**Background**

Small paint shops still spray mixed batches of parts by hand, with the painter standing in solvent mist. Booth builders want a compact six-axis painting robot arm that bolts to a booth's beam and carries an automatic spray gun. Its controller stands in a cabinet outside the booth.

**Goals**

- Carry 7 kg, gun included, with its centre of mass up to 100 mm ahead of the tool flange and 50 mm off its axis.
- Reach 855 mm from the vertical axis to the wrist's centre.
- Swing at least 300° about the vertical axis, and move the wrist sideways at 4 m/s at full reach.
- Roll the gun at least 150° each way with its hoses on.
- Return to a point within ±0.1 mm.
- Cost at most €12,000 to make, without gun and controller.

**Constraints**

- Volume: 300 a year.
- Mass: 41 kg with stand and gun.
- Fixed base: within 300 x 300 mm in plan, mating plugs not counted.
- Beam: six M8 threads on a 141 mm circle, 12 mm of usable thread.
- Tool face: ISO 9409-1-31.5-4-M5. The gun has two M5 threads 16 mm apart.
- Three 6 mm hoses for pilot air, atomising air and paint come from the ceiling.
- Loads: 210 N downward at the tool flange; a 200 N knock on the gun's nozzle along the flange's axis.
- Supplies: 200 V three-phase, 1.5 kW; clean air at 4 bar.
- Environment: paint mist and vapour of xylene, ketones and esters. IP54, and the IEC 60079 rules for explosive atmospheres.
- The arm must hold its pose when power fails, and its three main axes need hard limits.

The designer's answer:

### What 7 kg asks of each joint

The worst pose is stretched level. The shoulder then stands 858 mm from the tool flange, and 967 mm from the payload's centre. The payload asks 7 x 9.81 x 0.967 = 66 N m, and the links add an estimated 79. At the wrist the lever is √(180² + 50²) = 187 mm.

| Axis | Static need, N m | Rated / peak, N m | Rating set by |
|---|---|---|---|
| 1 | none, vertical | 118 / 304 | reducer |
| 2 | 145 | 169 / 433 | motor: 2.4 x 101 x 0.7 |
| 3 | 63 | 72 / 178 | motor: 1.27 x 81 x 0.7 |
| 4 | 13 | 18 / 53 | motor and belt |
| 5 | 13 | 15 / 29 | reducer |
| 6 | 3.4 | 5.4 / 18 | reducer |

The 210 N load at the flange asks 210 x 0.858 + 79 = 259 N m of axis 2, 126 of axis 3 and 17 of axis 5, all below peak. All six reducers are strain wave units with their own crossed roller output bearings. Planetary gears would add backlash at every joint, against a ±0.1 mm target.

### Cables on one side, drives on the other

| Question | Chosen | Rejected, and why |
|---|---|---|
| Upper arm | two members, one for drives and one for cables | One member: the motor's coupling fills the 36 mm bore of reducer 2, so the wires would loop outside in the mist |
| Axis 1 motor | upright behind the axis, belt 32:40 | Motor on the axis: it blocks the way for wires up the middle |
| Axis 5 and 6 motors | in the forearm, with belts | On the wrist: each motor is 88 mm long, and the fork is 60 mm wide |
| Vapour | one purged room | Flameproof motors: only 7.5 mm is left behind the shoulder motor for a heavier housing |
| Gun hoses | free loops outside | Through the wrist: mitre gears and 8 mm shafts fill its centre |

The base holds the first motor, with 69.7 mm between belt centres, so it stays inside the 300 mm square. The shoulder motor lies on its own axis inside a turret 136 mm wide at that height. The elbow repeats this with a 400 W motor.

On the far side, each of these two joints turns on an 80 x 100 x 10 ball bearing round a hollow trunnion. An acetal liner leaves a 67 mm passage for the harness. The trunnion's spigot has 0.3 mm of play, so it is set true to the reducer before it is tightened. A tight spigot would force the bearing to follow the error between two separately bored faces.

### A stiff arm without a thick arm

The drive member is a closed cast box, 28 mm deep, with faces about 4 mm thick. A hollow spine, 47 mm wide, doubles the depth along the shank. The cable member is an open channel 24 mm deep, so that its wires can be reached. Two 26 mm aluminium ties join the members.

The stand is aluminium too. The plate's M10 threads, 10 mm deep, strip at an estimated 40 kN, and a fully tightened class 8.8 screw pulls about 30. With the arm stretched, 145 N m over the 160 mm between foot screws lifts the rear pair with 906 N. The 10 mm plate then bends an estimated 0.09 mm, which lowers the wrist by 0.09 x 775 / 160 = 0.4 mm. That is three times the sag of a steel plate, but it returns with the pose.

### A wrist driven from behind

Motor 5 drives its reducer by a belt under one side cover. Motor 6 drives a cross shaft on axis 5 by a belt under the other, then a mitre pair and reducer 6. The controller must add axis 5's motion to motor 6. The wrist body is held by reducer 5 in one prong and a 30 x 47 bearing in the other. That bearing is free to slide in its bore, so small errors of width do not strain the fork.

### Stopping a runaway arm

Axis 1 turns 340°, and a fixed tooth leaves little room to stop in. At full speed the arm holds an estimated 230 J. Stopped within a 2.25 mm rubber wall, that is over 100 kN. So the tooth stands on a block clamped by four M6 screws. A crash shears a soft dowel and the block slides 57 mm. At an estimated 9 kN of friction it takes 510 J, against 230 J for the crash and 210 J more if the drive keeps pushing. The 70 J left rests on two estimates: the arm's energy must be worked out with its spinning rotors, and the block's friction measured, before release.

Axes 2 and 3 land on 25 mm rubber plates carried by the arm's ties. Every motor has a spring-applied brake.

### Air, wires and mist

Air is blown into the far ends of the belt rooms and returns past every motor to the base. A flow switch proves 40 l/min for two minutes before power is allowed: 80 l, over five changes of an estimated 14 l room. A pressure switch then guards the room. Whether the supply's 4 bar drives that flow through tubes of 2.1 and 1.5 mm bore has to be tested.

Wires pass axis 1 in a sleeve fixed to the turret, clear of the fast input shaft. They are tied on both sides of each joint that they pass. Data screens end before axis 4, whose short sleeve twists the bundle most. Plug pairs under the cable cover let the lower and upper harnesses part.

### What 300 a year allows

The cost aim settles the process for the big pieces. Ten dies would be spread over too few arms, and milling hollow links from solid wastes most of the block. Sand casting round one core needs 1 to 2° of draft and about 2 mm of stock or more on fitted faces.

| Pieces | Material | Process |
|---|---|---|
| Base, turret, arms, elbow, forearm, cast covers | aluminium A356 | sand cast, milled |
| Lids, bottom plate, connector panel | aluminium 5052 | laser cut; lids bent |
| Wrist body and cap, neck, ties, hollow pulleys | aluminium 6061 | milled or turned |
| Trunnions | aluminium 7075 | turned |
| Spindle, cross shaft, couplings | steel C45 | turned, milled |
| Tool flange | stainless steel 303 | turned, milled |
| Pedestal, mounting plate | aluminium 6061 | turned; laser cut |
| Gun bracket | steel S355 | laser cut, bent, milled |
| Stop block | wear steel | laser cut, milled |
| Liners, sleeves, sliders | acetal | turned; sliders also milled |
| Gaskets | FKM, type ETP | cut from sheet |
| Buffers, stop collar | FKM, type ETP | cut from sheet or tube |

ETP fluororubber is chosen because ketones and esters attack the common FKM grades. The buffers and the stop collar are made of it too: NBR costs less but swells in ketones, and inspection isn't enough for end stops. How well ETP cushions has to be tested. Motors, reducers, belts, bearings, seals, switches and fittings are bought. Two motors of 750 W and three of 100 W share their types, as do both trunnions with their bearings and seals.

### Building and servicing it

1. Bolt down the pedestal and plate, then the base with reducer 1, stop block and belt drive.
2. Add the turret and the axis 2 drive. Build the elbow on the bench, with the upper harness plugged into its axis 3 motor.
3. Join the two by the drive arm, set the trunnions true, and add the cable arm.
4. Bolt the forearm on through the root of its fork; fit the wrist, motors and belts.
5. Thread the harnesses, zero the joints with a 4 mm key in paired notches, close the covers, and fit the gun with its hoses.

After a crash, the stop block's screws are reached through a plugged hole in the turret's rim.

### Check against the brief

| Target | Verdict |
|---|---|
| 7 kg payload | Met on static torque, with estimated link masses; axes 3 and 5 have the least margin, about 12%. Reducer bearings to be tested |
| 855 mm reach | Met: 75 + 365 + √(90² + 405²) = 854.9, or 855 rounded |
| 300° swing, 4 m/s | Met: 340°, and 360°/s x 0.855 m = 5.4 m/s |
| 150° gun roll | 180° allowed each way; hose life to be tested |
| ±0.1 mm | To be tested; slider play at axis 2 alone gives about 0.05 mm at the wrist, and any sway of the stand adds to it |
| €12,000 | Not costed yet, and must be before the design is released; sand castings and shared motors, trunnions and bearings serve it |
| 41 kg | Missed: about 44 kg by estimate, of which motors and reducers take 20. A pedestal and mounting plate of steel would add 562 cm³ x 5.15 g/cm³ = 2.9 kg, so they are aluminium; the buyer must be asked whether the 3 kg still over may stay |
| Base in plan | Met: 259 x 221 mm with stand |
| Beam, tool face, gun, hoses | Met: six M8 screws on 141 mm, 20 − 8 = 12 mm deep in the beam; flange 31.5-4-M5; gun holes 29 − 13 = 16 mm apart; three fittings for 6 mm hose |
| 210 N at flange | Met on joint torque; castings and reducer bearings to be tested |
| 200 N knock | Met in the gun bracket: 200 N x 50 mm / 71 mm³ = 141 MPa through its screw holes, against a yield of 355. Reducer bearings to be tested |
| 200 V, 1.5 kW | To be tested; the motors add up to 2.2 kW if all work at their rating at once, and draw more as they speed up, so the controller caps the total draw from the mains at 1.5 kW, with its own losses and 50 W for the brakes included, which slows the hardest moves |
| IP54, IEC 60079 | To be tested; the encoders' lithium cell stays live without the purge, so its circuit must first be shown to be intrinsically safe |
| Holding, hard limits | Brakes on six axes and stops on the main three; to be tested |

Weak spots that remain:

- With hoses on, axis 3 must stay above 0° and axis 5 between −90° and +60°.
- With axis 4 rolled, the forearm can touch its buffers from 161°, inside axis 3's 166° range. The controller must stop axis 3 short of that when axis 4 is rolled; the model has no such limit yet.
- Thick corners of the castings may hold shrink voids, so the first ones should be X-rayed.

The buyer's answer on weight must be settled before release. The model that follows still has the extra 3 kg.

design.py (build123d, millimetres) builds the pieces and their assembly, and ends with product, the parts list, where each made piece names the folder of its shop programs. Part 1 of 4:

FILE: design.py
"""Six-axis painting arm, 7 kg, 855 mm reach, with its stand and spray gun."""
import math
from bisect import bisect
from collections import defaultdict
from functools import cache
from itertools import accumulate
from types import SimpleNamespace as Sizes

from build123d import *


def ring(pcd, count, start=0):
    """Spots on a bolt circle."""
    turns = [math.radians(start + 360 * k / count) for k in range(count)]
    return [(pcd / 2 * math.cos(t), pcd / 2 * math.sin(t)) for t in turns]


def grid(xs, ys):
    return [(x, y) for x in xs for y in ys]


def pm(size):
    return (-size, size)


def polar(r, angle):
    return ring(2 * r, 1, angle)[0]


def corners(length, width, r, x=0, y=0):
    a, b = length / 2 - r, width / 2 - r
    return [(x + a, y + b, r), (x - a, y + b, r), (x - a, y - b, r), (x + a, y - b, r)]


SHOULDER_X, SHOULDER_Z = 75, 330
UPPER_ARM, ELBOW_OFFSET, FOREARM, WRIST = 365, 90, 405, 80
ARM_LEAN, FOREARM_DIP, WRIST_DIP = -31, 5, 0

# Shop sizes
DRAFT, STOCK, WALL, COVER_WALL, GASKET, LID, LEAD = 1.5, 2, 5, 3.5, 1, 2, 0.5
SEALED = 0.8 * GASKET
FOAM, FOAM_SPACER = 2, (5.3, 10, 1.5)
BREAK = 0.3  # chamfer on the cut edges of the castings that are too long for the tumbler
PRINT = 22  # how far a core reaches into the sand
SLIP = 0.04  # play of a spigot, taken off the shaft
PIN_FLOAT = 0.5  # the second dowel of a pair stands in a slot, with this much room toward the first and away from it
MILLED = 0.1  # play of a bought unit in a seat that is too wide for the boring head
TIGHT = {8: 0.002, 12: 0.03, 30: 0.007, 100: 0.015}  # interference of a seat, by its diameter
SQUEEZED, GROOVE = 0.78, 1.35  # depth and width of an O-ring's groove, in cords
MARK = 4  # width of the zero notches; a key of this size drops into both at a joint, with the upper arm upright and the forearm level
STRETCH = 0.02  # of a rubber ring on its seat
PITCH = {3: 0.5, 4: 0.7, 5: 0.8, 6: 1, 8: 1.25, 10: 1.5, 12: 1, 16: 1}
CLEAR = {3: 3.4, 4: 4.5, 5: 5.5, 6: 6.6, 8: 9, 10: 11}
HEAD = {3: 5.5, 4: 7, 5: 8.5, 6: 10, 8: 13, 10: 16}
WASHER = {4: (4.3, 9, 0.8), 5: (5.3, 10, 1), 10: (10.5, 20, 2)}
HEX_KEY = {3: 2.5, 4: 3, 5: 4, 6: 5, 8: 6, 10: 8}
CENTRE = [(0, 0)]
UP = (Align.CENTER, Align.CENTER, Align.MIN)
DOWN = (Align.CENTER, Align.CENTER, Align.MAX)

# Hollow strain wave units; at axes 2 and 3 the upper arm carries the housing, whose flange is tapped
GEAR_1 = Sizes(od=147, flange=11, pcd=132, m=5, tapped=False, body=115, depth=32.5, face=25, tail=39.5, bore=36, shaft=44,
               out=97, out_spots=ring(72, 12), out_m=5, out_deep=7.5, hub=54, hub_spots=ring(45, 6), hub_m=4)
GEAR_2 = Sizes(**{**vars(GEAR_1), "tapped": True, "out_spots": ring(82, 12), "out_deep": 9})
GEAR_3 = Sizes(od=115, flange=9, pcd=102, m=4, tapped=True, body=90, depth=27.5, face=21, tail=33.5, bore=29, shaft=35,
               out=76, out_spots=ring(64, 12), out_m=4, out_deep=8, hub=42, hub_spots=ring(35.5, 6), hub_m=3)
GEAR_4 = Sizes(od=95, flange=8, pcd=84, m=3, tapped=False, body=74, depth=25.5, face=19, tail=31.5, bore=21, shaft=26,
               out=62, out_spots=ring(46, 8, 22.5), out_m=4, out_deep=9, hub=34, hub_spots=ring(27.5, 6), hub_m=3)
GEAR_SCREWS, HUB_THREAD, HUB_WEB, PILOT, UNIT_GAP = 12, 4.5, 4, 2, 0.45
V_RING = Sizes(head=5, play=0.5)  # width of body and lip; the heel behind them passes inside the heads of the flange's screws
# Flat strain wave units of the wrist, with an input shaft on its own bearings
GEAR_5 = Sizes(od=74, flange=4, spots=ring(68, 8, 22.5), body=62, face=18, back=7.5, out=46, out_spots=ring(24, 6, 30), out_m=4, out_deep=6)
GEAR_6 = Sizes(body=55, spots=ring(49, 6), sink=5.5, face=25, snout=24, back=18, out=40, out_spots=ring(13.5, 6), out_m=3, out_deep=6.5, pilot=8)

# AC servos with brake and absolute encoder, frames 80, 60 and 40; standard flanges, with stack and shaft to the robot maker's order
SERVO_750 = Sizes(frame=80, corner=104, pad=100, flange=7, stator=62, brake=23, encoder=21, cap=48, pilot=70, spots=ring(90, 4, 45), m=5,
                  shaft=19, reach=35, key=(6, 22), plug="Mini-Fit 2x3")
SERVO_400 = Sizes(frame=60, corner=79, pad=78, flange=6, stator=60, brake=23, encoder=21, cap=46, pilot=50, spots=ring(70, 4, 45), m=4,
                  shaft=14, reach=30, key=(5, 16), plug="Micro-Fit 2x3")
SERVO_100 = Sizes(frame=40, corner=54, flange=4, stator=46, brake=20, encoder=22, cap=36, pilot=30, spots=ring(46, 2, 45), m=4,
                  shaft=8, reach=13.5, key=None, plug="Micro-Fit 2x3")
SOCKETS = {"Mini-Fit 2x3": (14.2, 10, 9), "Micro-Fit 2x3": (10.3, 7.3, 6), "DF11 6": (8.4, 5.4, 4.5)}  # width, height, depth
SHAFT, SHAFT_FLAT = 8, 3.5

# Toothed belts HTD 5M and 3M: teeth of the motor's pulley, the driven pulley and the belt
HTD5 = Sizes(pitch=5, land=0.57, back=1.1, groove=3.2, deep=2.2, flank=6, tip=0.45, width=12, face=14)
HTD3 = Sizes(pitch=3, land=0.38, back=0.8, groove=1.9, deep=1.25, flank=8, tip=0.27, width=6, face=7)
BELT_1 = Sizes(form=HTD5, small=32, large=40, teeth=64, span=69.7)
BELT_4 = Sizes(form=HTD3, small=28, large=45, teeth=62, span=37.36)
BELT_5 = Sizes(form=HTD3, small=28, large=28, teeth=112, span=126)
BELT_6 = Sizes(form=HTD3, small=28, large=28, teeth=162, span=201)
RIM = 1  # a pulley's flange

# Stand
STAND_X, STAND_D, STAND_T, COLUMN_D, COLUMN_H, STAND_BORE, PLATE_T = 26, 160, 8, 120, 33, 90, 10
STAND_BOLTS, COLUMN_SCREWS = ring(141, 6, 0), ring(105, 8, 22.5)
STAND_RECESS = (104, 12)  # in the pedestal's underside
BEAM_Z = 12  # the anchor bolts reach this far into the booth's beam
MOUNT_Z = BEAM_Z + COLUMN_H + PLATE_T

# Base
FOOT, FOOT_T, FOOT_SEAT, FOOT_R, BASE_H = 200, 20, 18, 10, 220
FOOT_BOLTS, FOOT_PINS = grid(pm(80), pm(80)), grid([0], pm(84))
BASE_ROWS = [(10, 98, 3.5), (60, 97, 2.7), (110, 96, 2.2), (160, 95, 2), (BASE_H + STOCK, 93.5, 2)]  # height, half width, fullness
BOX_X, BOX_HALF, BOX_TOP, BOX_WALL, BOX_DEEP, HEEL_HALF = -122, 69.5, 198, 8, 30, 78
BOX_MID, BOX_SIZE, BOX_R = 99, (190, 132), 16
BOX_SCREWS = grid((-84, -17, 84), pm(58))
SHELF_SCREW = (-114, 0, BOX_TOP - 1)  # on top of the base's rear part; it takes the booth's bonding strap
BOX_WINDOW, BOX_WINDOW_Z = (98, 104), 64  # reaches up to the screws that set belt 1
FLOOR_T, DECK_Z, DECK_T, WELL_D = 13, 198, 11, 179
HATCH_X, HATCH, BOTTOM_X, BOTTOM, BOTTOM_T, BOTTOM_SINK = -23, (180, 114), -20, (196, 138), 4, 5.5
BOTTOM_Z = BOTTOM_SINK - SEALED
BOTTOM_SCREWS = grid((-100, -25, 50), pm(63)) + grid([72.5], pm(30))
LEDGE_Z, LEDGE_T, LEDGE_Y = 118, 10, 41
BIG_PLATE, BIG_PLATE_T, BIG_PLATE_SCREWS = (80, 110), 5, grid(pm(26), pm(48))
BELT_1_Z, STOP_R, ZERO_LUG_R = 138, 80, 98
STOP_PIN, STOP_PIN_DEEP, STOP_COLLAR = (12, 32), 23.5, (11.5, 16, 8.5)
STOP = Sizes(r=81.5, wide=15, foot=8, tooth=5, high=20, end=98, screws=(48, 57), slide=40)  # end, screws and slide in degrees from the tooth
STOP_SCREWS = [polar(STOP.r, 180 + side * angle) for side in pm(1) for angle in STOP.screws]
STOP_DOWEL, STOP_DOWEL_IN, SIGHT_D, SIGHT_Z = (4, 16), 3, 8, 211.5  # the dowel centres the block, whose tooth then shows in the sight hole
STOP_KEYHOLE = polar(STOP.r, 108)  # in the turret's rim, outside the purged room: a key reaches each of the block's screws in turn
PANEL_AT, PANEL, PANEL_T, PANEL_WALL = (6, FOOT / 2, 100), (104, 150), 4, 8  # connector panel on the far side of the base
PANEL_SCREWS, PANEL_WINDOW, PANEL_WINDOW_UP = grid(pm(45.5), (-68, -23, 23, 68)), (78, 112), 6
POWER_SOCKET = Sizes(at=(-12, -24), d=35, flange=39.7, screws=grid(pm(15.9), pm(15.9)), front=20, back=14)  # MIL-DTL-26482 shell 22
SIGNAL_SOCKET = Sizes(at=(18, 42), d=23, flange=28, screws=grid(pm(11.3), pm(11.3)), front=20, back=14)  # M23
PURGE_INLET, PURGE_OUTLET, PURGE_SOCKET, PRESSURE_SWITCH = (-24, 47), (25, -32), (-26, 21), (24, 4)
INLET_H, SWITCH_H, FLOW_SWITCH_H, OUTLET_BORE, OUTLET_THREAD = 9, 20, 26, 9, 8  # inside the panel
BOARD, BOARD_T, BOARD_Z, BOARD_SCREWS, STANDOFF, CELL = (108, 72), 1.6, 140, grid(pm(49), (-16, 31)), 5, (-10, 21)

# Turret
TURRET_Z, TURRET_R, TURRET_FLOOR, HALF, HEAD_R = 221, 93, 232.5, 68, 76
HUB_TOP, HUB_SLOPE = TURRET_FLOOR + 1.5, 12  # the hub over reducer 1 runs out into the floor at this angle
TURRET_TOP, TURRET_RIDGE, TURRET_SLOPE = SHOULDER_Z + HEAD_R, 40, 43
TURRET_LID_HALF, TURRET_LID_TOP, TURRET_LID_LONG = 67, 35, 180
TURRET_TOP_SCREWS = grid([29], pm(40))
TURRET_SLOPE_SCREWS = grid([-48, -108], pm(62)) + grid([-170], pm(22))
LANDING = Sizes(at=-80, long=84, y=48, deep=34)  # cast pads under the lid, where the buffers land
DOG = Sizes(at=(100, 47, 214.3), tilt=16, size=(46, 42), thick=12, middle=-14, screws=grid([-26], pm(10.5)))
GEAR_Y, MOTOR_Y, TRUNNION_Y = 66, 56, 60  # faces for the reducer, the motor and the trunnion, in turret and elbow
PAD_RIM, PAD_SLOPE = 5, 28  # the pad between reducer and motor is this much wider than its seat, and runs out into the side wall at this angle

# Upper arm: the near member carries the reducers, the far one the cables
ARM_Y, DRIVE_Y, CABLE_Y = 70, 98, 94
DRIVE_OUTLINE = (79, 57, 55, 63)  # shoulder radius, half widths near shoulder and elbow, elbow radius
DRIVE_COVER_ROWS = [(0, 79, 57, 55, 63), (0.22, 76, 56.5, 54.5, 62), (0.44, 70.5, 56, 54, 60), (0.65, 65.5, 55, 53, 57.5),
                    (0.83, 61, 53, 51, 54), (0.95, 56, 49.5, 47, 49), (1, 49, 44, 41, 42)]  # share of the depth, then as above
DRIVE_COVER_DEEP = (46, 33)  # at shoulder and elbow
DRIVE_SCREWS, DRIVE_SCREW_SEATS, DRIVE_SCREW_BORE = grid(pm(35), (95, 285)), (34, 29), 12
# The drive arm is a closed box, deepened by a hollow spine under the cover; its core stands on four prints
DRIVE_WALL, SPINE, SPINE_Y = 4, (47, 226, 12, 0, 191), 126
SWELL_R, SWELL_LONG, SWELL_Y = 31, 38, 145
CABLE_OUTLINE = (70, 58, 53, 62)
CABLE_COVER_DEEP, CABLE_SCREW_SEAT = 34, 21
CABLE_SCREWS = [(0, -63), *grid(pm(50), [96]), *grid(pm(47), [265]), (0, UPPER_ARM + 55)]
TIES, TIE_D, TIE_DEEP, TIE_SEAT_Y, TIE_PLAY = [(38, 138), (38, 176)], 26, 5, 82, 0.2
TIE_PAD = corners(50, 72, 14, 42, 157)
DRIVE_PRINTS, DRIVE_PRINT_D = [*TIES, (0, 118), (0, 264)], 19
BUFFER_T, BUFFER_BORE = 25, 25
STOP_BUFFER = [(37.5, 109, 6), (63, 124.3, 6), (*TIES[1], 19), (5, 163, 6)]
FOLD_BUFFER = [(44, 113, 6), STOP_BUFFER[1], (86, 150, 6), (77, 192, 6), (34, 206, 6), (13.5, 194, 6), (*TIES[0], 18)]
CLIPS, CLIP_Y, CLIP_D, CLIP_ARM, CLIP_T = [(-12, 112), (-12, 253)], 90, 11, 12, 2.4
TRUNNION = Sizes(flange=124, thick=5, spigot=106, screws=ring(115, 6), journal=80 - SLIP, bore=72, shoulder=19.5, long=30.5, pilot=2.5, play=0.3,
                 mouth=78, mouth_deep=5)
LINER = Sizes(bore=67, lip=85, thick=4, tight=0.1, nose=71.2, barb=0.3, ramp=3.5, land=0.5)
ARM_BEARING, ARM_SEAL = (80, 100, 10), (85, 100, 9)  # 6816, and the shaft seal on its own land beside it

# Elbow: x, lowest and highest z, half width, fullness below and above axis 4
ELBOW_ROWS = [(-81, 10, 146, 57, 6, 2.4), (-45, -22, 149, 60, 6, 2.4), (0, -36, 151, 62, 6, 2.3), (45, -12, 151, 62, 4, 2.2),
              (75, 22, 150, 60, 2.6, 2.05), (98, 32, 148, 58, 2, 2), (117, 37, 143, 53, 2, 2)]
ELBOW_R, ELBOW_BACK, ELBOW_RIDGE, ELBOW_SLOPE, NOSE_X, GEAR_4_X = 68, -78, 88, 37, 114, 100
ELBOW_LID_HALF, ELBOW_LID_BACK, ELBOW_LID_LONG = 49, 69, 97
ELBOW_BACK_SCREWS, ELBOW_SLOPE_SCREWS = grid([-58, -14], pm(44)), grid([48], pm(44)) + [(86, 0)]
WEB_X, WEB_T, WEB_BRACKET_Y = 32, 6, 21
RIM_SCREWS, RIM_SCREW_Y = range(165, 390, 30), 62.5  # set screws round the far rim, which centre the trunnion
EYES, EYE_Z = grid((42, 80), [0]), 151  # M8 for two lifting eyes, over the centre of mass with the upper arm 20 degrees back
CROWN_SCREW = (12, 0, 150.5)  # on the elbow's crown, for a stay to the booth's hoses
HOSE_PAD_AT, HOSE_LEAN, HOSE_CLIP_D = (66, 53, 131), 32, 13

# Forearm and wrist
NECK_D, NECK_X, NECK_FACE, NECK_SPIGOT, COLLAR_D, COLLAR_X, FORE_X = 94, 122, 129, 72, 83, 122.3, 138
FORE_FLOOR, FORE_BORE, FORE_SEAT_D, NECK_PIN, ACCESS_D = 138.5, 35, 60, [(31, 0)], 50
MAIN_TUBE, THIN_TUBE = (3, 2.1), (2.5, 1.5)  # purge tubes, thin enough to twist with the harness
JET_D, JET_AT, JET_ANGLE, JET_LONG = 4, (341, 24), 20, 42  # a thin tube is pushed up a hole in each prong
JET_L, JET_SUNK = 8, 14  # a cartridge in the hole's mouth grips it, and blows toward axis 5
FORE_OUTLINE = [(FORE_X + 14, 33, 14), (FORE_X + 14, -33, 14), (FOREARM, 0, 45)]
FORE_HALF, FORE_CROWN, FORK_X, FORK_HALF, FORK_R, FORE_COVER_DEEP = 42, 3, 310, 30, 20, 18
FORE_CAST = FORE_HALF + 4  # half width as cast
FORE_SCREWS, FORE_SCREW_SEAT, FORE_SCREW_BORE = grid((153, 221, 295, 365), pm(31)), 13, 6.5
SMALL_PLATE_T, SMALL_PLATE_SCREWS, BELT_RISE, GEAR_5_Y = 4, grid([0], pm(27)), 5, 38
WRIST_R, WRIST_HALF, WRIST_NOSE, WRIST_BORE, WRIST_FLOOR = 40.5, 29, 42, 33, -15
WRIST_SEAL = (69, 77, 3.5)  # its lip runs on the fork's unbroken face, 1.5 outside the tapped holes of reducer 5
FLANGE_SEAL, CAP_LONG, CAP_FLANGE, CAP_FLANGE_T = (40, 52, 7), 32.5, corners(59, 59, 6), 4
*CAP_SCREWS, CAP_PIN = grid(pm(24), pm(23))
WRIST_OUTLINE = [(0, 0, WRIST_R), (WRIST_NOSE - 2, -29, 2), (WRIST_NOSE - 2, 29, 2)]
CROSS_SHAFT = (8, 55.5)  # its two ends, from axis 4
SPINDLE = Sizes(y=21, flange=46, thick=4, screws=ring(40, 4, 45), shoulder=10, long=24.5, spigot=4)
WRIST_BEARING, SHAFT_BEARING = (30, 47, 9), (8, 16, 5)  # 6906 and 688
O_RINGS = {"Neck": (69, 1.5), "Spindle": (31, 1), "Snout": (24, 1.5), "Cap": (54.5, 1)}
MITRE = Sizes(module=1, teeth=20, face=4.5, hub=15, back=19, screw=15)
FLANGE = Sizes(d=40, recess=20, deep=8.5, screws=ring(31.5, 4, 45), pin=[(15.75, 0)])  # ISO 9409-1-31.5-4-M5

# Cable sleeves and brackets; the forearm's long one leans out over motor 6
SLEEVE_1 = Sizes(d=34, bore=29, long=108, flange=60, thick=3, screws=grid(pm(23), pm(9)))
SLEEVE_4 = Sizes(d=19, bore=16, long=96, flange=38, thick=2, screws=[])
BRACKET = Sizes(thick=2, high=60, leg=12, foot=12.5, wide=26, screws=grid([8], pm(9)), m=3, angle=90, tie=53, sleeve=14, skin=0.5)
LONG_BRACKET = Sizes(**{**vars(BRACKET), "high": 72, "angle": 85, "tie": 65, "m": 4, "screws": grid([8], pm(GEAR_4.out_spots[0][1]))})

# Oldham couplings of axes 2 and 3
OLDHAM = Sizes(disc=6, tongue=8, slip=0.05, deep=5, play=0.3, wall=6)

# Gun
STEM_D, STEM_L, STEM_FLANGE, STEM_SCREWS = 20, 30, 6, grid([0], pm(5))
STEM_PINS = grid(pm(6), [0])
GUN_PLATE_T, GUN_PLATE_W, GUN_PLATE_TOP, GUN_KNEE, GUN_LEG, GUN_TILT = 5, 26, 12, -10, 38, 25
GUN_SCREWS, GUN_AXIS, GUN_BODY, GUN_TOP = grid((-13, -29), [0]), 24, 28, 10
GUN_PORTS = [Pos(GUN_AXIS - 5, -5, GUN_TOP), Pos(GUN_AXIS + 7, 5, GUN_TOP), Pos(GUN_AXIS + 42, 0, -19) * Rot(0, -15, 0) * Pos(0, 0, 7)]
FITTING_H = 16
LINE_CLIP_D, CLIP_SPACER, CLIP_SCREWS = 7, (3.2, 6, 6.5), FORE_SCREWS[4:6]


# ---------------------------------------------------------------- Faces to work on: z points out of the face
def top(x=0, y=0, z=0):
    return Pos(x, y, z)


def under(x=0, y=0, z=0):
    return Pos(x, y, z) * Rot(180, 0, 0)


def near(x=0, y=0, z=0):
    return Pos(x, y, z) * Rot(90, 0, 0)


def far(x=0, y=0, z=0):
    return Pos(x, y, z) * Rot(-90, 0, 180)


def front(x=0, y=0, z=0):
    return Pos(x, y, z) * Rot(0, 90, 0)


def back(x=0, y=0, z=0):
    return Pos(x, y, z) * Rot(0, -90, 0)


def on(face, spots, z=0):
    return [face * Pos(x, y, z) for x, y in spots]


TURRET_ROOF = top(TURRET_RIDGE, 0, TURRET_TOP)
TURRET_BACK = TURRET_ROOF * Rot(0, -TURRET_SLOPE, 0)
ELBOW_REAR = back(ELBOW_BACK, 0, ELBOW_RIDGE)
ELBOW_ROOF = top(ELBOW_BACK, 0, ELBOW_RIDGE) * Rot(0, -ELBOW_SLOPE, 0)
BASE_BRACKETS = {post: top(-6, y, BOTTOM_Z) * Rot(0, 0, 180) for post, y in (("base", 0), ("signal", 40))}
ELBOW_BRACKET = back(WEB_X, WEB_BRACKET_Y, ELBOW_OFFSET) * Rot(0, 0, 90)
HOSE_PAD = far(*HOSE_PAD_AT) * Rot(0, 0, 180 - HOSE_LEAN)
PANEL_SEAT = far(*PANEL_AT)
STOP_INDEX = back(-STOP.r - STOP.wide / 2, 0, STOP.foot / 2 + 0.5)
DOG_SEAT = front(*DOG.at) * Rot(0, DOG.tilt, 0)
EARTH = {"base": PANEL_SEAT * Pos(0, -57, -7) * Rot(0, 0, 55), "turret": top(-35, -40, TURRET_FLOOR) * Rot(0, 0, 180),
         "upper arm": far(TIES[0][0] - 7, TIE_SEAT_Y, (TIES[0][1] + TIES[1][1]) / 2) * Rot(0, 0, -25),
         "elbow": back(WEB_X, -30, ELBOW_OFFSET + 5) * Rot(0, 0, 150),
         "forearm": near(175, -FORE_HALF, -29) * Rot(0, 0, 100),
         "flange": far(GUN_AXIS, GUN_BODY / 2 - 1, -8) * Rot(0, 0, 90)}  # bare faces for the earth screws; the wire leaves along x
NECK_BRACKET = Pos(-GEAR_4.out_spots[0][0] - LONG_BRACKET.screws[0][0], 0, FORE_FLOOR)
RIM_FACES = [near(y=RIM_SCREW_Y) * Rot(0, 0, angle) * front(ELBOW_R) for angle in RIM_SCREWS]
GUN_KNOB, GUN_NOZZLE = near(GUN_AXIS, 1 - GUN_BODY / 2, -17), top(GUN_AXIS, 0, -35)
JETS = [Pos(JET_AT[0], side * FORE_HALF, JET_AT[1]) * Rot(0, 0, side * JET_ANGLE) * front() for side in pm(1)]
GUN_SEAT = Pos(GUN_PLATE_T, 0, GUN_KNEE) * Rot(0, -GUN_TILT, 0)

# ---------------------------------------------------------------- Machined features; each is entered in the drawing's feature table
FEATURES = []


def sink(face, spots, d, depth):
    with Locations(*on(face, spots)):
        Cylinder(d / 2, depth, align=DOWN, mode=Mode.SUBTRACT)


def tapped(face, spots, m, depth, through=False):
    FEATURES.append(Sizes(kind="tap", face=face, spots=spots, d=m, depth=depth, through=through))
    sink(face, spots, m, depth)
    if not through:
        sink(face, spots, m - PITCH[m], depth + 3 * PITCH[m])


def drilled(face, spots, d, depth, countersink=0):
    FEATURES.append(Sizes(kind="drill", face=face, spots=spots, d=d, depth=depth, countersink=countersink))
    sink(face, spots, d, depth)
    if countersink:
        with Locations(*on(face, spots)):
            Cone(d / 2, countersink / 2, (countersink - d) / 2, align=DOWN, mode=Mode.SUBTRACT)


def counterbored(face, spots, d, depth):
    FEATURES.append(Sizes(kind="counterbore", face=face, spots=spots, d=d, depth=depth))
    sink(face, spots, d, depth)


def eased(face, spots, d):
    """Chamfers the mouths of counterbores."""
    FEATURES.append(Sizes(kind="mouth", face=face, spots=spots, d=d, depth=BREAK, countersink=d + 2 * BREAK))
    with Locations(*on(face, spots, -BREAK - 1)):
        Cone(d / 2 - 1, d / 2 + 1, 2, align=UP, mode=Mode.SUBTRACT)


def reamed(face, spots, d, depth):
    FEATURES.append(Sizes(kind="ream", face=face, spots=spots, d=d, depth=depth))
    sink(face, spots, d, depth)
    sink(face, spots, d - 0.2, depth + 1)


def bored(face, d, depth, fit=True, lead=True):
    """A round seat; one that fits has a lead-in, and is fine bored up to 100 across."""
    FEATURES.append(Sizes(kind="bore", face=face, d=d, depth=depth, fit=fit, lead=lead))
    sink(face, CENTRE, d, depth)
    if fit and lead:
        with Locations(face):
            Cone(d / 2 - LEAD, d / 2 + LEAD, 2 * LEAD, align=DOWN, mode=Mode.SUBTRACT)


def pocketed(face, size, radius, depth):
    FEATURES.append(Sizes(kind="pocket", face=face, size=size, radius=radius, depth=depth))
    extrude(face * outline(corners(*size, radius)), -depth, mode=Mode.SUBTRACT)


def slotted(face, sketch, wide, depth):
    """A slot of one width, straight or curved."""
    FEATURES.append(Sizes(kind="slot", face=face, sketch=sketch, wide=wide, depth=depth))
    extrude(face * sketch, depth, dir=(face * Pos(0, 0, -1)).position - face.position, mode=Mode.SUBTRACT)


def dowel_seats(face, spots, d, depth):
    """A reamed hole for the first dowel, and for the second a slot that points at the first"""
    first, second = (Vector(spot) for spot in spots)
    ends = [second + (second - first).normalized() * shift for shift in pm(PIN_FLOAT)]
    reamed(face, spots[:1], d, depth)
    slotted(face, outline([(end.X, end.Y, (d + SLIP) / 2) for end in ends]), d + SLIP, depth)


def marked(face, start, long=8, depth=2.5):
    """A zero notch along the x of a face, open at the rim"""
    slotted(face, outline([(start + x, 0, MARK / 2) for x in (MARK / 2, long)]), MARK, depth)


def back_faced(face, bore, d, depth, stock=4):
    """A seat on the far side of a wall, cut through its bore."""
    FEATURES.append(Sizes(kind="back", face=face, bore=bore, d=d, depth=depth, stock=stock))
    sink(face * Pos(0, 0, -depth), CENTRE, d, stock)


def broken(face, circles, inset, behind=0, start=0):
    """Chamfers the rim of a cut face; with behind, that of the wall's far side, from x = start on."""
    beyond, deep = Pos(start + 500, 0) * Face.make_rect(1000, 1000), 1.5 * BREAK
    FEATURES.append(Sizes(kind="edge", face=face, sketch=(outline(circles, inset) & beyond).face(), behind=behind))
    rise = deep if behind else -deep
    bevel = Solid.make_loft([outline(circles, inset + BREAK).outer_wire(), Pos(0, 0, rise) * outline(circles, inset + BREAK - deep).outer_wire()])
    layer = Solid.extrude((outline(circles, inset - 1) & beyond).face(), (0, 0, rise))
    add(face * Pos(0, 0, -behind) * (layer - bevel), mode=Mode.SUBTRACT)


def faced(face, size, centre=(0, 0), stock=STOCK + 2, island=None):
    """Takes off all that stands above the face, but for a rounded rectangle that is left standing."""
    FEATURES.append(Sizes(kind="face", face=face * Pos(*centre), size=size, stock=stock,
                          island=island and Sizes(face=face * Pos(*island[3:]), size=island[:2], radius=island[2])))
    area = Pos(*centre) * Face.make_rect(*size)
    extrude(face * (area - outline(corners(*island)) if island else area), stock, mode=Mode.SUBTRACT)


# ---------------------------------------------------------------- Outlines and bodies
def outline(circles, inset=0):
    """A sketch of arcs and their tangents, anticlockwise round circles (x, y, r); a negative r is a hollow."""
    circles = [(Vector(x, y), r - inset) for x, y, r in circles]
    pairs = list(zip(circles, circles[1:] + circles[:1]))
    normals = [math.atan2((b - a).Y, (b - a).X) - math.acos((r - s) / (b - a).length) for (a, r), (b, s) in pairs]
    edges = []
    for k, ((a, r), (b, s)) in enumerate(pairs):
        start = normals[k - 1]
        turn = (normals[k] - start) % math.tau - (math.tau if r < 0 else 0)
        ways = [Vector(math.cos(start + turn * f), math.sin(start + turn * f)) for f in (0, 0.5, 1)]
        edges += [Edge.make_three_point_arc(*(a + w * r for w in ways)), Edge.make_line(a + ways[2] * r, b + ways[2] * s)]
    return Face(Wire(edges))


def arc_slot(r, start, end, wide):
    """A sketch with round ends that curves about the origin, between two angles."""
    a, b = sorted((start, end))
    tip = lambda angle, way: Vector(polar(r, angle)) + Vector(polar(wide / 2, angle + 90 * way))
    outer, inner = ([polar(r + side, angle) for angle in (a, (a + b) / 2, b)] for side in (wide / 2, -wide / 2))
    return Face(Wire([Edge.make_three_point_arc(*arc) for arc in (outer, (outer[2], tip(b, 1), inner[2]), inner[::-1], (inner[0], tip(a, -1), outer[0]))]))


def drafted(face, sketch, height, edge=0, both=False, taper=DRAFT):
    """A sketch raised with draft, its top edge rounded; a negative height sinks it, and both does the two."""
    with BuildPart() as block:
        extrude(sketch, abs(height), taper=taper)
        if edge:
            fillet(block.faces().sort_by(Axis.Z)[-1].edges(), edge)
        if both or height < 0:
            mirror(about=Plane.XY, mode=Mode.ADD if both else Mode.REPLACE)
    return face * block.part


def boss(face, d, height, edge=0, both=False):
    return drafted(face, Face(Wire.make_circle(d / 2)), height, edge, both)


def turned(*steps):
    """The half section of a turned piece, through corners (diameter, z) or (diameter, z, chamfer)."""
    points, spots = [], [Vector(s[0] / 2, 0, s[1]) for s in steps]
    for k, (step, spot) in enumerate(zip(steps, spots)):
        sides = (spots[k - 1], spots[(k + 1) % len(spots)])
        points += [spot + (side - spot).normalized() * step[2] for side in sides] if len(step) > 2 else [spot]
    FEATURES.append(Sizes(kind="turn", points=[(p.X, p.Z) for p in points]))
    return Face(Wire.make_polygon(points))


def section(x, low, high, half, n_low, n_high, mid, slope):
    """A full, rounded outline across X, widest at height mid; it leans away from the parting y = 0."""
    edges, count = [], 16
    for side in (1, -1):
        fine = []
        for k in range(401):
            turn, (reach, n) = k * math.pi / 400, ((high - mid, n_high) if k <= 200 else (low - mid, n_low))
            out = half * math.sin(turn) ** (2 / n) if 0 < k < 400 else 0
            fine.append(Vector(x, side * out, mid + (reach - math.copysign(slope * out, reach)) * abs(math.cos(turn)) ** (2 / n)))
        run = [0, *accumulate((b - a).length for a, b in zip(fine, fine[1:]))]
        spots = [(bisect(run, s := run[-1] * k / count) - 1, s) for k in range(1, count)]
        points = [fine[0], *(fine[i] + (fine[i + 1] - fine[i]) * ((s - run[i]) / (run[i + 1] - run[i])) for i, s in spots), fine[-1]]
        ways = [Vector(0, way * side, -slope).normalized() * (run[-1] / count) for way in (1, -1)]
        edges.append(Edge.make_spline(points, ways, parameters=list(range(count + 1)), scale=False))
    return Wire(edges)


def skin(rows, mid=0, draft=DRAFT, count=14):
    """A smooth body along X through rows, lofted at even steps on curves that never overshoot them."""
    rates = [[(v - u) / (b[0] - a[0]) for u, v in zip(a, b)] for a, b in zip(rows, rows[1:])]
    slopes = [rates[0], *([2 * p * q / (p + q) if p * q > 0 else 0 for p, q in zip(a, b)] for a, b in zip(rates, rates[1:])), rates[-1]]
    wires = []
    for i in range(count):
        x = rows[0][0] + (rows[-1][0] - rows[0][0]) * i / (count - 1)
        k = min(bisect([r[0] for r in rows], x), len(rows) - 1) - 1
        h = rows[k + 1][0] - rows[k][0]
        t = (x - rows[k][0]) / h
        row = [(1 + 2 * t) * (1 - t) ** 2 * a + t * (1 - t) ** 2 * h * p + t * t * (3 - 2 * t) * b + t * t * (t - 1) * h * q
               for a, b, p, q in zip(rows[k], rows[k + 1], slopes[k], slopes[k + 1])]
        wires.append(section(*row, mid, math.tan(math.radians(draft))))
    return Solid.make_loft(wires)


def folded(first, second, angle, width, thick, radius):
    """Sheet bent about Y. The sketch first lies on z = 0 toward +x; second, toward -x, is turned down by the angle."""
    setback = radius * math.tan(math.radians(angle / 2))
    with BuildPart() as sheet:
        extrude(first & Pos(500 + setback, 0) * Face.make_rect(1000, 1000), thick, dir=(0, 0, 1))
        leg = Solid.extrude((second & Pos(-500 - setback, 0) * Face.make_rect(1000, 1000)).face(), (0, 0, thick))
        add(Rot(0, -angle, 0) * leg)
        revolve(front(setback, 0, thick / 2) * Face.make_rect(thick, width), Axis((setback, 0, -radius), (0, -1, 0)), angle)
    FEATURES.append(Sizes(kind="fold", first=first, second=second, angle=angle, width=width, thick=thick, radius=radius))
    return sheet.part


def lug(circles, spot, r):
    """The plan of a screw boss that is joined to the nearest wall."""
    wall = outline(circles).outer_wire().closest_points(Vertex(*spot, 0))[0]
    end = wall + (wall - Vector(spot)).normalized() * 6
    return outline([(*spot, r), (end.X, end.Y, r + 0.4 * (end - Vector(spot)).length)])


def dished(circles, deep, edge, screws, boss_d, inset=0, side=COVER_WALL):
    """Outside and core of a cast cover: the rim is z = 0, with its stock below, and each screw has a boss."""
    rim, room = top(z=-STOCK), outline(circles, inset + side)
    with BuildPart() as core:
        add(drafted(rim, room, deep + STOCK - COVER_WALL, edge - COVER_WALL, taper=2))
        for spot in screws:
            add(drafted(rim, lug(circles, spot, boss_d / 2), deep, taper=-DRAFT), mode=Mode.SUBTRACT)
        add(drafted(rim, room, -PRINT))
    return drafted(rim, outline(circles, inset), deep + STOCK, edge, taper=2), core.part


def casting(outside, core):
    add(outside)
    add(core, mode=Mode.SUBTRACT)


def gasket(circles, screws, m, inset=0, wide=5, eye=14, hole=0, thick=GASKET):
    with BuildPart() as sheet:
        with BuildSketch():
            add(outline(circles, inset))
            add(outline(circles, inset + wide), mode=Mode.SUBTRACT)
            with Locations(*screws):
                Circle(eye / 2)
                Circle((hole or CLEAR[m]) / 2, mode=Mode.SUBTRACT)
            add(outline(circles, inset + 0.3), mode=Mode.INTERSECT)
        extrude(amount=thick)
    return sheet.part


# ---------------------------------------------------------------- Stand
def make_pedestal():
    with BuildPart() as pedestal:
        revolve(turned((STAND_RECESS[0], 0, 1), (STAND_D, 0, 1), (STAND_D, STAND_T, 1), (COLUMN_D, STAND_T, 1), (COLUMN_D, COLUMN_H, 1), (STAND_BORE, COLUMN_H, 1),
                       (STAND_BORE, STAND_RECESS[1], 1), STAND_RECESS))
        drilled(top(z=STAND_T), STAND_BOLTS, CLEAR[8], STAND_T)
        tapped(top(z=COLUMN_H), COLUMN_SCREWS, 6, 14)
    return pedestal.part


def make_mounting_plate():
    with BuildPart() as plate:
        with BuildSketch() as plan:
            Rectangle(FOOT, FOOT)
            Rectangle(-BOX_X, 2 * HEEL_HALF, align=(Align.MAX, Align.CENTER))
            fillet(plan.vertices(), FOOT_R)
            with Locations((STAND_X, 0)):
                Circle(STAND_BORE / 2, mode=Mode.SUBTRACT)
        extrude(amount=PLATE_T)
        face = top(z=PLATE_T)
        drilled(face * Pos(STAND_X, 0), COLUMN_SCREWS, CLEAR[6], PLATE_T, countersink=13.8)
        tapped(face, FOOT_BOLTS, 10, PLATE_T, through=True)
        reamed(face, FOOT_PINS, 6, PLATE_T)
    return plate.part


# ---------------------------------------------------------------- Base
@cache
def base_outside():
    sole = top(z=-STOCK)
    with BuildPart() as body:
        add(back() * skin([(z, -half, half, half, n, n) for z, half, n in BASE_ROWS], draft=0))
        for x, y in FOOT_BOLTS:  # scoops for the bolts
            add(drafted(under(z=BASE_H), outline([(x, -y, 17), (1.3 * x, -1.3 * y, 26)]), BASE_H - 12, taper=1.1), mode=Mode.SUBTRACT)
        add(drafted(sole, outline(corners(FOOT, FOOT, FOOT_R)), FOOT_T + STOCK + 0.6, 3))
        add(drafted(sole, outline(corners(60, 2 * HEEL_HALF, FOOT_R, BOX_X + 27)), FOOT_T, 3))
        add(drafted(sole, outline(corners(100, 2 * BOX_HALF, 8, BOX_X + 44)), BOX_TOP + STOCK, 3, taper=1.1))
        x, y, z = PANEL_AT
        add(drafted(sole, outline(corners(PANEL[0] + 8, 60, 4, x, y - 24.5)), z + PANEL[1] / 2 + 5, 2, taper=1.1))
        add(drafted(top(z=BOX_TOP - 2), outline(corners(12, 20, 3, 6 - ZERO_LUG_R)), BASE_H - BOX_TOP + 3.5))  # zero lug of axis 1
    return body.part


@cache
def base_core():
    floor, high = top(z=FLOOR_T), DECK_Z - DECK_T - FLOOR_T
    with BuildPart() as core:
        add(drafted(floor, Face(Wire.make_circle(92.5)), high, 5, taper=1.1))
        add(drafted(floor, outline(corners(100, 2 * (BOX_HALF - WALL), 9, BOX_X + BOX_WALL + 47)), high - 1, 4, taper=1.1))
        x, y, z = PANEL_AT
        add(drafted(floor, outline(corners(PANEL[0] - 4, 60, 9, x, y - PANEL_WALL - 29)), z + PANEL[1] / 2 - FLOOR_T - 3, 4, taper=1.1))
        add(boss(EARTH["base"] * under(z=2), 28, 10, 2), mode=Mode.SUBTRACT)
        for side in pm(1):  # ledges for the motor plate
            add(drafted(top(z=LEDGE_Z - STOCK), outline(corners(84, 60, 8, -BELT_1.span - 7, side * (LEDGE_Y + 30))), LEDGE_T + STOCK, 3), mode=Mode.SUBTRACT)
        add(drafted(under(HATCH_X, 0, FLOOR_T + 1), outline(corners(*HATCH, 11), STOCK), FLOOR_T + PRINT))
        add(boss(top(z=DECK_Z - DECK_T - 2), GEAR_1.body - 2 * STOCK, DECK_T + 6))
        add(boss(top(z=DECK_Z + STOCK), WELL_D - 2 * STOCK, BASE_H - DECK_Z + PRINT))
    return core.part


def make_base():
    with BuildPart() as base:
        casting(base_outside(), base_core())
        # Sole, with the hatch and the seat of the motor plate
        faced(under(), (FOOT + 34, FOOT + 14), (-15, 0))
        pocketed(under(BOTTOM_X), (BOTTOM[0] + 1, BOTTOM[1] + 1), 11, BOTTOM_SINK)
        pocketed(under(HATCH_X, 0, BOTTOM_SINK), HATCH, 11, FLOOR_T - BOTTOM_SINK + 1)
        pocketed(under(-BELT_1.span, 0, LEDGE_Z - 3), (BIG_PLATE[0] + 5, BIG_PLATE[1] + 2), 11, 3)
        tapped(under(z=BOTTOM_SINK), BOTTOM_SCREWS, 4, FLOOR_T - BOTTOM_SINK, through=True)
        tapped(under(-BELT_1.span, 0, LEDGE_Z), BIG_PLATE_SCREWS, 5, LEDGE_T, through=True)
        dowel_seats(under(), FOOT_PINS, 6, 9)
        # Well and seat of reducer 1
        faced(top(z=BASE_H), (FOOT, FOOT))
        bored(top(z=BASE_H), WELL_D, BASE_H - DECK_Z, fit=False)
        bored(top(z=DECK_Z), GEAR_1.body + MILLED, DECK_T + 1)
        tapped(top(z=DECK_Z), ring(GEAR_1.pcd, GEAR_SCREWS), 5, DECK_T, through=True)
        tapped(top(z=DECK_Z), STOP_SCREWS, 6, DECK_T + 1, through=True)
        marked(top(z=BASE_H) * Rot(0, 0, 180), TURRET_R + 1)
        reamed(back(-ZERO_LUG_R, 0, DECK_Z + STOP_INDEX.position.Z), CENTRE, STOP_DOWEL[0], ZERO_LUG_R - WELL_D / 2 + 0.5)
        drilled(back(-ZERO_LUG_R, 0, SIGHT_Z), CENTRE, SIGHT_D, ZERO_LUG_R - WELL_D / 2 + 0.5)
        counterbored(top(z=FOOT_T + 1), FOOT_BOLTS, 21, FOOT_T + 1 - FOOT_SEAT)
        counterbored(top(*SHELF_SCREW) * Pos(0, 0, 1), CENTRE, 11, 1)
        tapped(top(*SHELF_SCREW), CENTRE, 4, 6.5)
        drilled(under(), FOOT_BOLTS, CLEAR[10], FOOT_T + 1)
        # Rear face
        faced(back(BOX_X, 0, BOX_MID), (BOX_TOP + 10, 2 * HEEL_HALF + 4), stock=7)
        pocketed(back(BOX_X, 0, BOX_WINDOW_Z), BOX_WINDOW, 11, BOX_WALL)
        tapped(back(BOX_X, 0, BOX_MID), BOX_SCREWS, 4, BOX_WALL + 1)
        for row in (0, 1):  # the lower row ends in the ledges
            tapped(back(BOX_X, 0, BOARD_Z) * Rot(0, 0, -90), BOARD_SCREWS[row::2], 3, BOX_WALL + 0.5, through=bool(row))
        # Seat of the connector panel; its window opens on belt 1
        faced(PANEL_SEAT, (PANEL[0] + 12, 2 * PANEL_AT[2] + 8), stock=7)
        pocketed(PANEL_SEAT * Pos(0, PANEL_WINDOW_UP), PANEL_WINDOW, 11, PANEL_WALL + 5)
        tapped(PANEL_SEAT, PANEL_SCREWS, 4, 8)
        bored(EARTH["base"] * Pos(0, 0, 7), 22, 7, fit=False)
        tapped(EARTH["base"], CENTRE, 4, 8, through=True)
    return base.part


@cache
def rear_box_casting():
    return dished(corners(*BOX_SIZE, BOX_R), BOX_DEEP, 9, BOX_SCREWS, 11)


def make_rear_box():
    with BuildPart() as box:
        casting(*rear_box_casting())
        faced(under(), (BOX_SIZE[0] + 4, BOX_SIZE[1] + 4))
        drilled(under(), BOX_SCREWS, CLEAR[4], BOX_DEEP)
        counterbored(top(z=BOX_DEEP), BOX_SCREWS, 8, 8)
    return box.part


def make_box_gasket():
    return gasket(corners(*BOX_SIZE, BOX_R), BOX_SCREWS, 4)


def make_bottom_gasket():
    return gasket(corners(*BOTTOM, 11, BOTTOM_X), BOTTOM_SCREWS, 4, eye=12)


def make_bottom_plate():
    """Closes the base, sunk in its sole and 2.3 below motor 1"""
    with BuildPart() as plate:
        extrude(outline(corners(*BOTTOM, 11, BOTTOM_X)), BOTTOM_T)
        drilled(under(), BOTTOM_SCREWS, CLEAR[4], BOTTOM_T, countersink=9.2)
        for face in BASE_BRACKETS.values():
            tapped(Pos(0, 0, BOTTOM_T - BOTTOM_Z) * face, BRACKET.screws, 3, BOTTOM_T, through=True)
    return plate.part


def make_panel_gasket():
    return gasket(corners(*PANEL, 6), PANEL_SCREWS, 4, eye=12)


def make_connector_panel():
    """Carries both main sockets, with 35 mm for fingers between their plugs, and the purge's inlet, outlet, switches and socket"""
    with BuildPart() as plate:
        with BuildSketch():
            add(lid_leg(corners(*PANEL, 6), PANEL_SCREWS, 4))
            for socket in (POWER_SOCKET, SIGNAL_SOCKET):
                with Locations(socket.at):
                    Circle(socket.d / 2 + 0.2, mode=Mode.SUBTRACT)
        extrude(amount=PANEL_T)
        for socket in (POWER_SOCKET, SIGNAL_SOCKET):
            tapped(top(*socket.at, PANEL_T), socket.screws, 3, PANEL_T, through=True)
        for spots, m in (([PRESSURE_SWITCH], 5), ([PURGE_INLET, PURGE_SOCKET], 12), ([PURGE_OUTLET], 16)):
            tapped(top(z=PANEL_T), spots, m, PANEL_T, through=True)
    return plate.part


# ---------------------------------------------------------------- Turret
def turret_profile(skin_on):
    """Side view of the turret, with skin_on added to its two lid faces."""
    ridge = (TURRET_ROOF * Rot(0, -TURRET_SLOPE / 2, 0) * Pos(0, 0, (skin_on - 12) / math.cos(math.radians(TURRET_SLOPE / 2)))).position
    tail = (TURRET_BACK * Pos(-225, 0, skin_on - 12)).position
    return [(ridge.X, ridge.Z, 12), (tail.X, tail.Z, 12), (tail.X, 200, 12), (52, 200, 12)]


@cache
def turret_outside():
    sole = top(z=TURRET_Z - 2 * STOCK)
    with BuildPart() as body:
        add(drafted(near(), outline([(SHOULDER_X, SHOULDER_Z, HEAD_R + 2), *turret_profile(3.5)]), HALF, both=True))
        extrude(sole * outline([(0, 0, TURRET_R), (150, 0, TURRET_R)]), 200, mode=Mode.INTERSECT)
        add(boss(sole, 2 * TURRET_R + 4, 15, 4) & drafted(near(), outline(corners(400, 40, 5, 0, TURRET_Z - 9)), 100, both=True, taper=1.05))
        add(drafted(near(), outline([(116, 240, 6), (95, 262, 6), (86, 232, 6)]), 24, 3, both=True))  # nose lug
        chin = [(DOG_SEAT * Pos(x, 0, z)).position for x, z in ((-2, -30), (-44, -14), (-44, 0), (-2, 0))]  # seat of the stop dog
        add(drafted(near(), outline([(p.X, p.Z, 4) for p in chin[::-1]]), 0.5 - HALF))
        add(drafted(near(), outline(corners(16, 9, 3, -TURRET_R, TURRET_Z + 6)), 10, 2, both=True))  # zero lug of axis 1
        add(boss(near(SHOULDER_X, 1 - HALF, SHOULDER_Z), 2 * HEAD_R - 20, 1 + STOCK))
        add(drafted(near(), outline(corners(400, 40, 5, 0, TURRET_Z - 23.5)), 100, both=True, taper=-1.05), mode=Mode.SUBTRACT)  # draft of the sole
    return body.part


def shoulder_walls(x, z, servo):
    """In a core: the pad for a motor, the ring for a trunnion, and the prints through both."""
    add(drafted(far(x, STOCK - MOTOR_Y, z), Face(Wire.make_circle(servo.pad / 2 + PAD_RIM)), MOTOR_Y - HALF, taper=PAD_SLOPE - 90), mode=Mode.SUBTRACT)
    add(boss(near(x, HALF, z), 144, HALF - TRUNNION_Y + 7, 3), mode=Mode.SUBTRACT)
    add(boss(near(x, -50, z), servo.pilot - 2 * STOCK, HALF - 50 + PRINT))
    add(boss(far(x, 50, z), TRUNNION.spigot - 2 * STOCK, HALF - 50 + PRINT))


def shoulder_seats(x, z, gear, servo, recess):
    """Seats of a reducer, of the motor behind it, and of the trunnion opposite."""
    bored(near(x, -HALF, z), gear.out, HALF - GEAR_Y)
    bored(near(x, -GEAR_Y, z), servo.pilot, GEAR_Y - MOTOR_Y + 3)
    drilled(near(x, -GEAR_Y, z), gear.out_spots, CLEAR[gear.out_m], GEAR_Y - MOTOR_Y + STOCK)
    tapped(near(x, -GEAR_Y, z), servo.spots, servo.m, GEAR_Y - MOTOR_Y + STOCK, through=True)
    bored(far(x, HALF, z), recess, HALF - TRUNNION_Y, fit=False)
    bored(far(x, TRUNNION_Y, z), TRUNNION.spigot, 8)
    bored(far(x, 3 - MOTOR_Y, z), servo.pad + 2, 3, fit=False)
    counterbored(far(x, -MOTOR_Y, z), gear.out_spots, HEAD[gear.out_m] + 1, gear.out_m + 0.3)
    tapped(far(x, TRUNNION_Y, z), TRUNNION.screws, 4, 7, through=True)


@cache
def turret_core():
    floor = top(z=TURRET_Z + 7)
    mouth = [(TURRET_BACK * Pos(-125, 0, z)).position for z in (PRINT - 10, -14)]
    with BuildPart() as core:
        add(drafted(near(), outline([(SHOULDER_X, SHOULDER_Z - 1, HEAD_R), *turret_profile(-1)], WALL), HALF - WALL, 4, both=True))
        extrude(floor * outline([(0, 0, TURRET_R), (150, 0, TURRET_R)], WALL), 200, mode=Mode.INTERSECT)
        add(drafted(top(z=HUB_TOP), Face(Wire.make_circle(GEAR_1.out / 2)), TURRET_Z - HUB_TOP, taper=HUB_SLOPE - 90), mode=Mode.SUBTRACT)
        add(boss(top(STOP_R, 0, TURRET_Z), 28, STOP_PIN_DEEP + 8, 3), mode=Mode.SUBTRACT)
        add(drafted(DOG_SEAT, outline(corners(22, 62, 8, DOG.screws[0][0], -8)), -26, 3), mode=Mode.SUBTRACT)
        for side in pm(1):
            pad = corners(LANDING.long + 20, 60, 22, LANDING.at, side * (LANDING.y + 27))
            add(drafted(TURRET_BACK * Pos(0, 0, -4), outline(pad), -LANDING.deep - 6, taper=25), mode=Mode.SUBTRACT)
        add(boss(EARTH["turret"] * Pos(0, 0, -10), 13, 11.8), mode=Mode.SUBTRACT)
        add(drafted(near(), outline([(52, TURRET_TOP - 20, 10), (52, TURRET_TOP + PRINT - 10, 10), (34, TURRET_TOP + PRINT - 10, 10), *((p.X, p.Z, 10) for p in mouth)]), LANDING.y, 7, both=True))
        add(boss(under(z=TURRET_FLOOR + 3), SLEEVE_1.d - 2 * STOCK, 14 + PRINT))
        shoulder_walls(SHOULDER_X, SHOULDER_Z, SERVO_750)
    return core.part

def make_turret():
    with BuildPart() as turret:
        casting(turret_outside(), turret_core())
        # Sole, on the output of reducer 1
        sole, seat = under(z=TURRET_Z), under(z=TURRET_Z + PILOT)
        faced(sole, (2 * TURRET_R + 40, 2 * TURRET_R + 8))
        bored(sole, GEAR_1.out, PILOT)
        bored(seat, GEAR_1.shaft + 1, 1.5, fit=False)
        bored(seat * Pos(0, 0, -1.5), SLEEVE_1.d, 11)
        drilled(seat, GEAR_1.out_spots, CLEAR[5], 12)
        tapped(seat, SLEEVE_1.screws, 3, 11, through=True)
        reamed(sole, [(STOP_R, 0)], STOP_PIN[0] - TIGHT[STOP_PIN[0]], STOP_PIN_DEEP)
        marked(sole * Rot(0, 0, 180), TURRET_R + 1)
        tapped(under(*STOP_KEYHOLE, TURRET_Z), CENTRE, 10, TURRET_FLOOR - TURRET_Z, through=True)
        tapped(EARTH["turret"] * under(z=TURRET_Z - TURRET_FLOOR), CENTRE, 4, TURRET_FLOOR + STOCK - TURRET_Z, through=True)
        # Lid faces, and the floor under them
        faced(TURRET_ROOF, (80, 2 * HALF + 4), (25, 0), stock=5)
        bored(top(z=TURRET_FLOOR + 2), SLEEVE_1.flange + 1, 2, fit=False)
        counterbored(top(z=TURRET_FLOOR + 2), GEAR_1.out_spots, 14, 2)
        counterbored(EARTH["turret"] * Pos(0, 0, 2), CENTRE, 14, 2)
        tapped(TURRET_ROOF, TURRET_TOP_SCREWS, 4, 9, through=True)
        faced(TURRET_BACK, (200, 2 * HALF + 4), (-92, 0), stock=5)
        tapped(TURRET_BACK, TURRET_SLOPE_SCREWS[:4], 4, 7.5)
        tapped(TURRET_BACK, TURRET_SLOPE_SCREWS[4:], 4, 7.5, through=True)
        # Axis 2
        faced(near(SHOULDER_X, -HALF, SHOULDER_Z), (2 * HEAD_R - 16, 2 * HEAD_R - 16))
        shoulder_seats(SHOULDER_X, SHOULDER_Z, GEAR_2, SERVO_750, TRUNNION.flange + 10)
        marked(near(SHOULDER_X, -HALF, SHOULDER_Z), HEAD_R - 3)
        pocketed(DOG_SEAT * Pos(DOG.middle + 4, 6, 10), (DOG.size[0] + 9, DOG.size[1] + 13), 11, 10)
        tapped(DOG_SEAT, DOG.screws, 8, 16)
    return turret.part


def lid_leg(circles, screws, m):
    with BuildSketch() as leg:
        add(outline(circles))
        with Locations(*screws):
            Circle(CLEAR[m] / 2, mode=Mode.SUBTRACT)
    return leg.face()


def bent_cover(legs, m, angle, half, thick, lift):
    """A lid or its gasket, bent over a ridge of the casting; its inside lies lift above the two faces."""
    shift = lift * math.tan(math.radians(angle / 2))
    first, second = (Pos(side * shift, 0) * lid_leg(circles, screws, m) for side, (circles, screws) in zip((1, -1), legs))
    return folded(first, second, angle, 2 * half, thick, thick)


def turret_cover(thick, lift):
    half, long = TURRET_LID_HALF, TURRET_LID_LONG
    roof = corners(2 * TURRET_LID_TOP, 2 * half, 6)
    slope = [(10, half - 5, 5), (-128, half - 30, 30), (70 - long, 0, 70), (-128, 30 - half, 30), (10, 5 - half, 5)]
    return bent_cover([(roof, TURRET_TOP_SCREWS), (slope, TURRET_SLOPE_SCREWS)], 4, TURRET_SLOPE, half, thick, lift)


def make_turret_lid():
    return turret_cover(LID, SEALED)


def make_turret_gasket():
    return turret_cover(GASKET, 0)


# ---------------------------------------------------------------- Upper arm
def waisted(shoulder_r, low_half, high_half, elbow_r, blend=120):
    """Two hubs and the narrower shank between them."""
    low = (low_half + blend, math.sqrt((shoulder_r + blend + 0.2) ** 2 - (low_half + blend) ** 2))
    high = (high_half + blend, UPPER_ARM - math.sqrt((elbow_r + blend + 0.2) ** 2 - (high_half + blend) ** 2))
    return [(0, 0, shoulder_r), (*low, -blend), (*high, -blend), (0, UPPER_ARM, elbow_r), (-high[0], high[1], -blend), (-low[0], low[1], -blend)]


ARM_FACE, ARM_MID = (2 * DRIVE_OUTLINE[0] + 6, UPPER_ARM + 150), (0, UPPER_ARM / 2 - 8)
ARM_GEARS = ((0, GEAR_2), (UPPER_ARM, GEAR_3))


@cache
def drive_arm_casting():
    rim, deck, deep = far(y=-DRIVE_Y - STOCK), far(y=DRIVE_WALL + 0.5 - DRIVE_Y), DRIVE_Y + STOCK - ARM_Y
    right = [(18, 87, 7), (*DRIVE_SCREWS[2], -8), (43, 111, 8), (42, 268, 8), (*DRIVE_SCREWS[3], -8), (19, 294, 7)]
    with BuildPart() as core:
        add(drafted(deck, outline(right + [(-x, z, r) for x, z, r in right[::-1]]), DRIVE_Y - ARM_Y - 2 * DRIVE_WALL - 0.5, 3))
        fillet(core.faces().sort_by(Axis.Y)[0].edges(), 3)
        add(drafted(near(y=-ARM_Y - 2), outline(TIE_PAD), TIE_SEAT_Y - ARM_Y - 0.3, 2), mode=Mode.SUBTRACT)
        add(drafted(deck * Pos(0, 0, 4), outline(corners(*SPINE), DRIVE_WALL - 0.3), DRIVE_Y - SPINE_Y - 4.5, 4))
        for x, z in DRIVE_PRINTS:
            add(boss(near(x, 8 - DRIVE_Y, z), DRIVE_PRINT_D, 8 + PRINT + (0 if x else SPINE_Y - DRIVE_Y)))
    with BuildPart() as arm:
        add(drafted(rim, outline(waisted(*DRIVE_OUTLINE)), deep, 1.5))
        add(drafted(rim, outline(corners(*SPINE)), DRIVE_Y + STOCK - SPINE_Y, 8))
        for z, gear in ARM_GEARS:
            add(boss(near(0, -ARM_Y, z), gear.od + 1 - 2 * STOCK, GEAR_Y + gear.face - ARM_Y - STOCK, 2), mode=Mode.SUBTRACT)
            add(boss(near(0, -ARM_Y, z), gear.body - 2 * STOCK, deep + 1), mode=Mode.SUBTRACT)
    return arm.part, core.part


def make_drive_arm():
    with BuildPart() as arm:
        casting(*drive_arm_casting())
        faced(near(y=-DRIVE_Y), ARM_FACE, ARM_MID, island=(SPINE[0] + 3, SPINE[1] + 3, SPINE[2] + 1.5, *SPINE[3:]))
        tapped(near(y=-DRIVE_Y), DRIVE_SCREWS, 5, 15)
        drilled(near(y=-DRIVE_Y), DRIVE_SCREWS, 5 - PITCH[5], DRIVE_Y - ARM_Y)  # through, for the fixture's screws
        counterbored(near(y=-TIE_SEAT_Y - 2), TIES, 16, 2)
        for z, gear in ARM_GEARS:
            seat = GEAR_Y + gear.face
            bored(far(0, -ARM_Y, z), gear.od + 1, seat - ARM_Y, fit=False)
            bored(far(0, -seat, z), gear.body + (MILLED if gear is GEAR_2 else 0), DRIVE_Y - seat + 0.5)
            drilled(near(0, -DRIVE_Y, z), ring(gear.pcd, GEAR_SCREWS), CLEAR[gear.m], DRIVE_Y - seat + 1)
            marked(far(0, -ARM_Y, z) * Rot(0, 0, 180), gear.od / 2 + 2)
        for x, z in TIES:
            bored(far(x, -ARM_Y, z), TIE_D, TIE_DEEP)
        drilled(near(y=-TIE_SEAT_Y - 2), TIES, CLEAR[8], TIE_SEAT_Y + 2 - ARM_Y)
    return arm.part


def drive_cover_body(wall):
    """Lofted from the rim to the face, which sinks toward the elbow."""
    wires = []
    for share, *sizes in DRIVE_COVER_ROWS:
        low, high = [share * (deep - wall) if share else -STOCK - bool(wall) for deep in DRIVE_COVER_DEEP]
        level = top(z=low) * Rot(math.degrees(math.atan2(high - low, UPPER_ARM)), 0, 0)
        wires.append(level * outline(waisted(*sizes), wall * (1.1 - 0.8 * share ** 8)).outer_wire())
    return Solid.make_loft(wires)


@cache
def drive_cover_casting():
    swell, rise = [(0, UPPER_ARM - 2, SWELL_R), (0, UPPER_ARM - SWELL_LONG, SWELL_R - 3)], SWELL_Y - DRIVE_Y - FOAM_SPACER[2] - 20
    rim = waisted(*DRIVE_OUTLINE)
    with BuildPart() as core:
        add(drive_cover_body(COVER_WALL))
        add(drafted(top(z=20), outline(swell, COVER_WALL), rise - COVER_WALL, 6, taper=8))
        with Locations(*on(top(z=-2 * STOCK), DRIVE_SCREWS)):
            Cone(6, 9, DRIVE_COVER_DEEP[0] + 4, align=UP, mode=Mode.SUBTRACT)
        add(drafted(top(z=-STOCK), outline(rim, COVER_WALL - 1), -PRINT))
    with BuildPart() as cover:
        add(drive_cover_body(0))
        add(drafted(top(z=20), outline(swell), rise, 9, taper=8))
    return cover.part, core.part


def make_drive_cover():
    shoulder, elbow = DRIVE_COVER_DEEP
    with BuildPart() as cover:
        casting(*drive_cover_casting())
        for hub in (0, UPPER_ARM):
            faced(under(y=hub), (ARM_FACE[0], UPPER_ARM))
        drilled(under(z=-STOCK) * Rot(0, 0, 180), DRIVE_SCREWS, CLEAR[5], DRIVE_COVER_DEEP[0] + STOCK)
        for row, seat in enumerate(DRIVE_SCREW_SEATS):
            counterbored(top(z=seat + 10), DRIVE_SCREWS[row::2], DRIVE_SCREW_BORE, 10)
            eased(top(z=shoulder + (elbow - shoulder) * DRIVE_SCREWS[row][1] / UPPER_ARM), DRIVE_SCREWS[row::2], DRIVE_SCREW_BORE)
    return cover.part


def make_drive_gasket():
    with BuildPart() as sheet:
        add(gasket(waisted(*DRIVE_OUTLINE), DRIVE_SCREWS, 5, eye=40, hole=FOAM_SPACER[1] + 0.2, thick=FOAM))
        extrude(outline(corners(*SPINE), -2), FOAM, mode=Mode.SUBTRACT)
    return sheet.part


@cache
def cable_arm_casting():
    rim, web, deep = near(y=CABLE_Y + STOCK), far(y=ARM_Y), CABLE_Y + STOCK - ARM_Y
    channel = outline([(0, 0, -56), (45, 47, 8), (40, 313, 8), (0, UPPER_ARM, -56), (-40, 313, 8), (-45, 47, 8)])
    with BuildPart() as core:
        add(drafted(rim, channel, deep - WALL + 1, 3))
        for spot in CABLE_SCREWS[1:5]:
            add(drafted(web, lug(waisted(*CABLE_OUTLINE), spot, 6.5), deep + 1), mode=Mode.SUBTRACT)
        for x, z in CLIPS:
            add(boss(far(x, ARM_Y, z), 13, CLIP_Y + 1.7 - ARM_Y), mode=Mode.SUBTRACT)
        add(drafted(web, outline([(-x, z, r) for x, z, r in TIE_PAD[::-1]]), TIE_SEAT_Y + 1.7 - ARM_Y, 3), mode=Mode.SUBTRACT)
        add(drafted(rim, channel, -PRINT))
    with BuildPart() as arm:
        add(drafted(rim, outline(waisted(*CABLE_OUTLINE)), deep, 3))
        for z in (0, UPPER_ARM):
            add(boss(far(0, ARM_Y, z), ARM_BEARING[1] - 8, deep + 1), mode=Mode.SUBTRACT)
    return arm.part, core.part
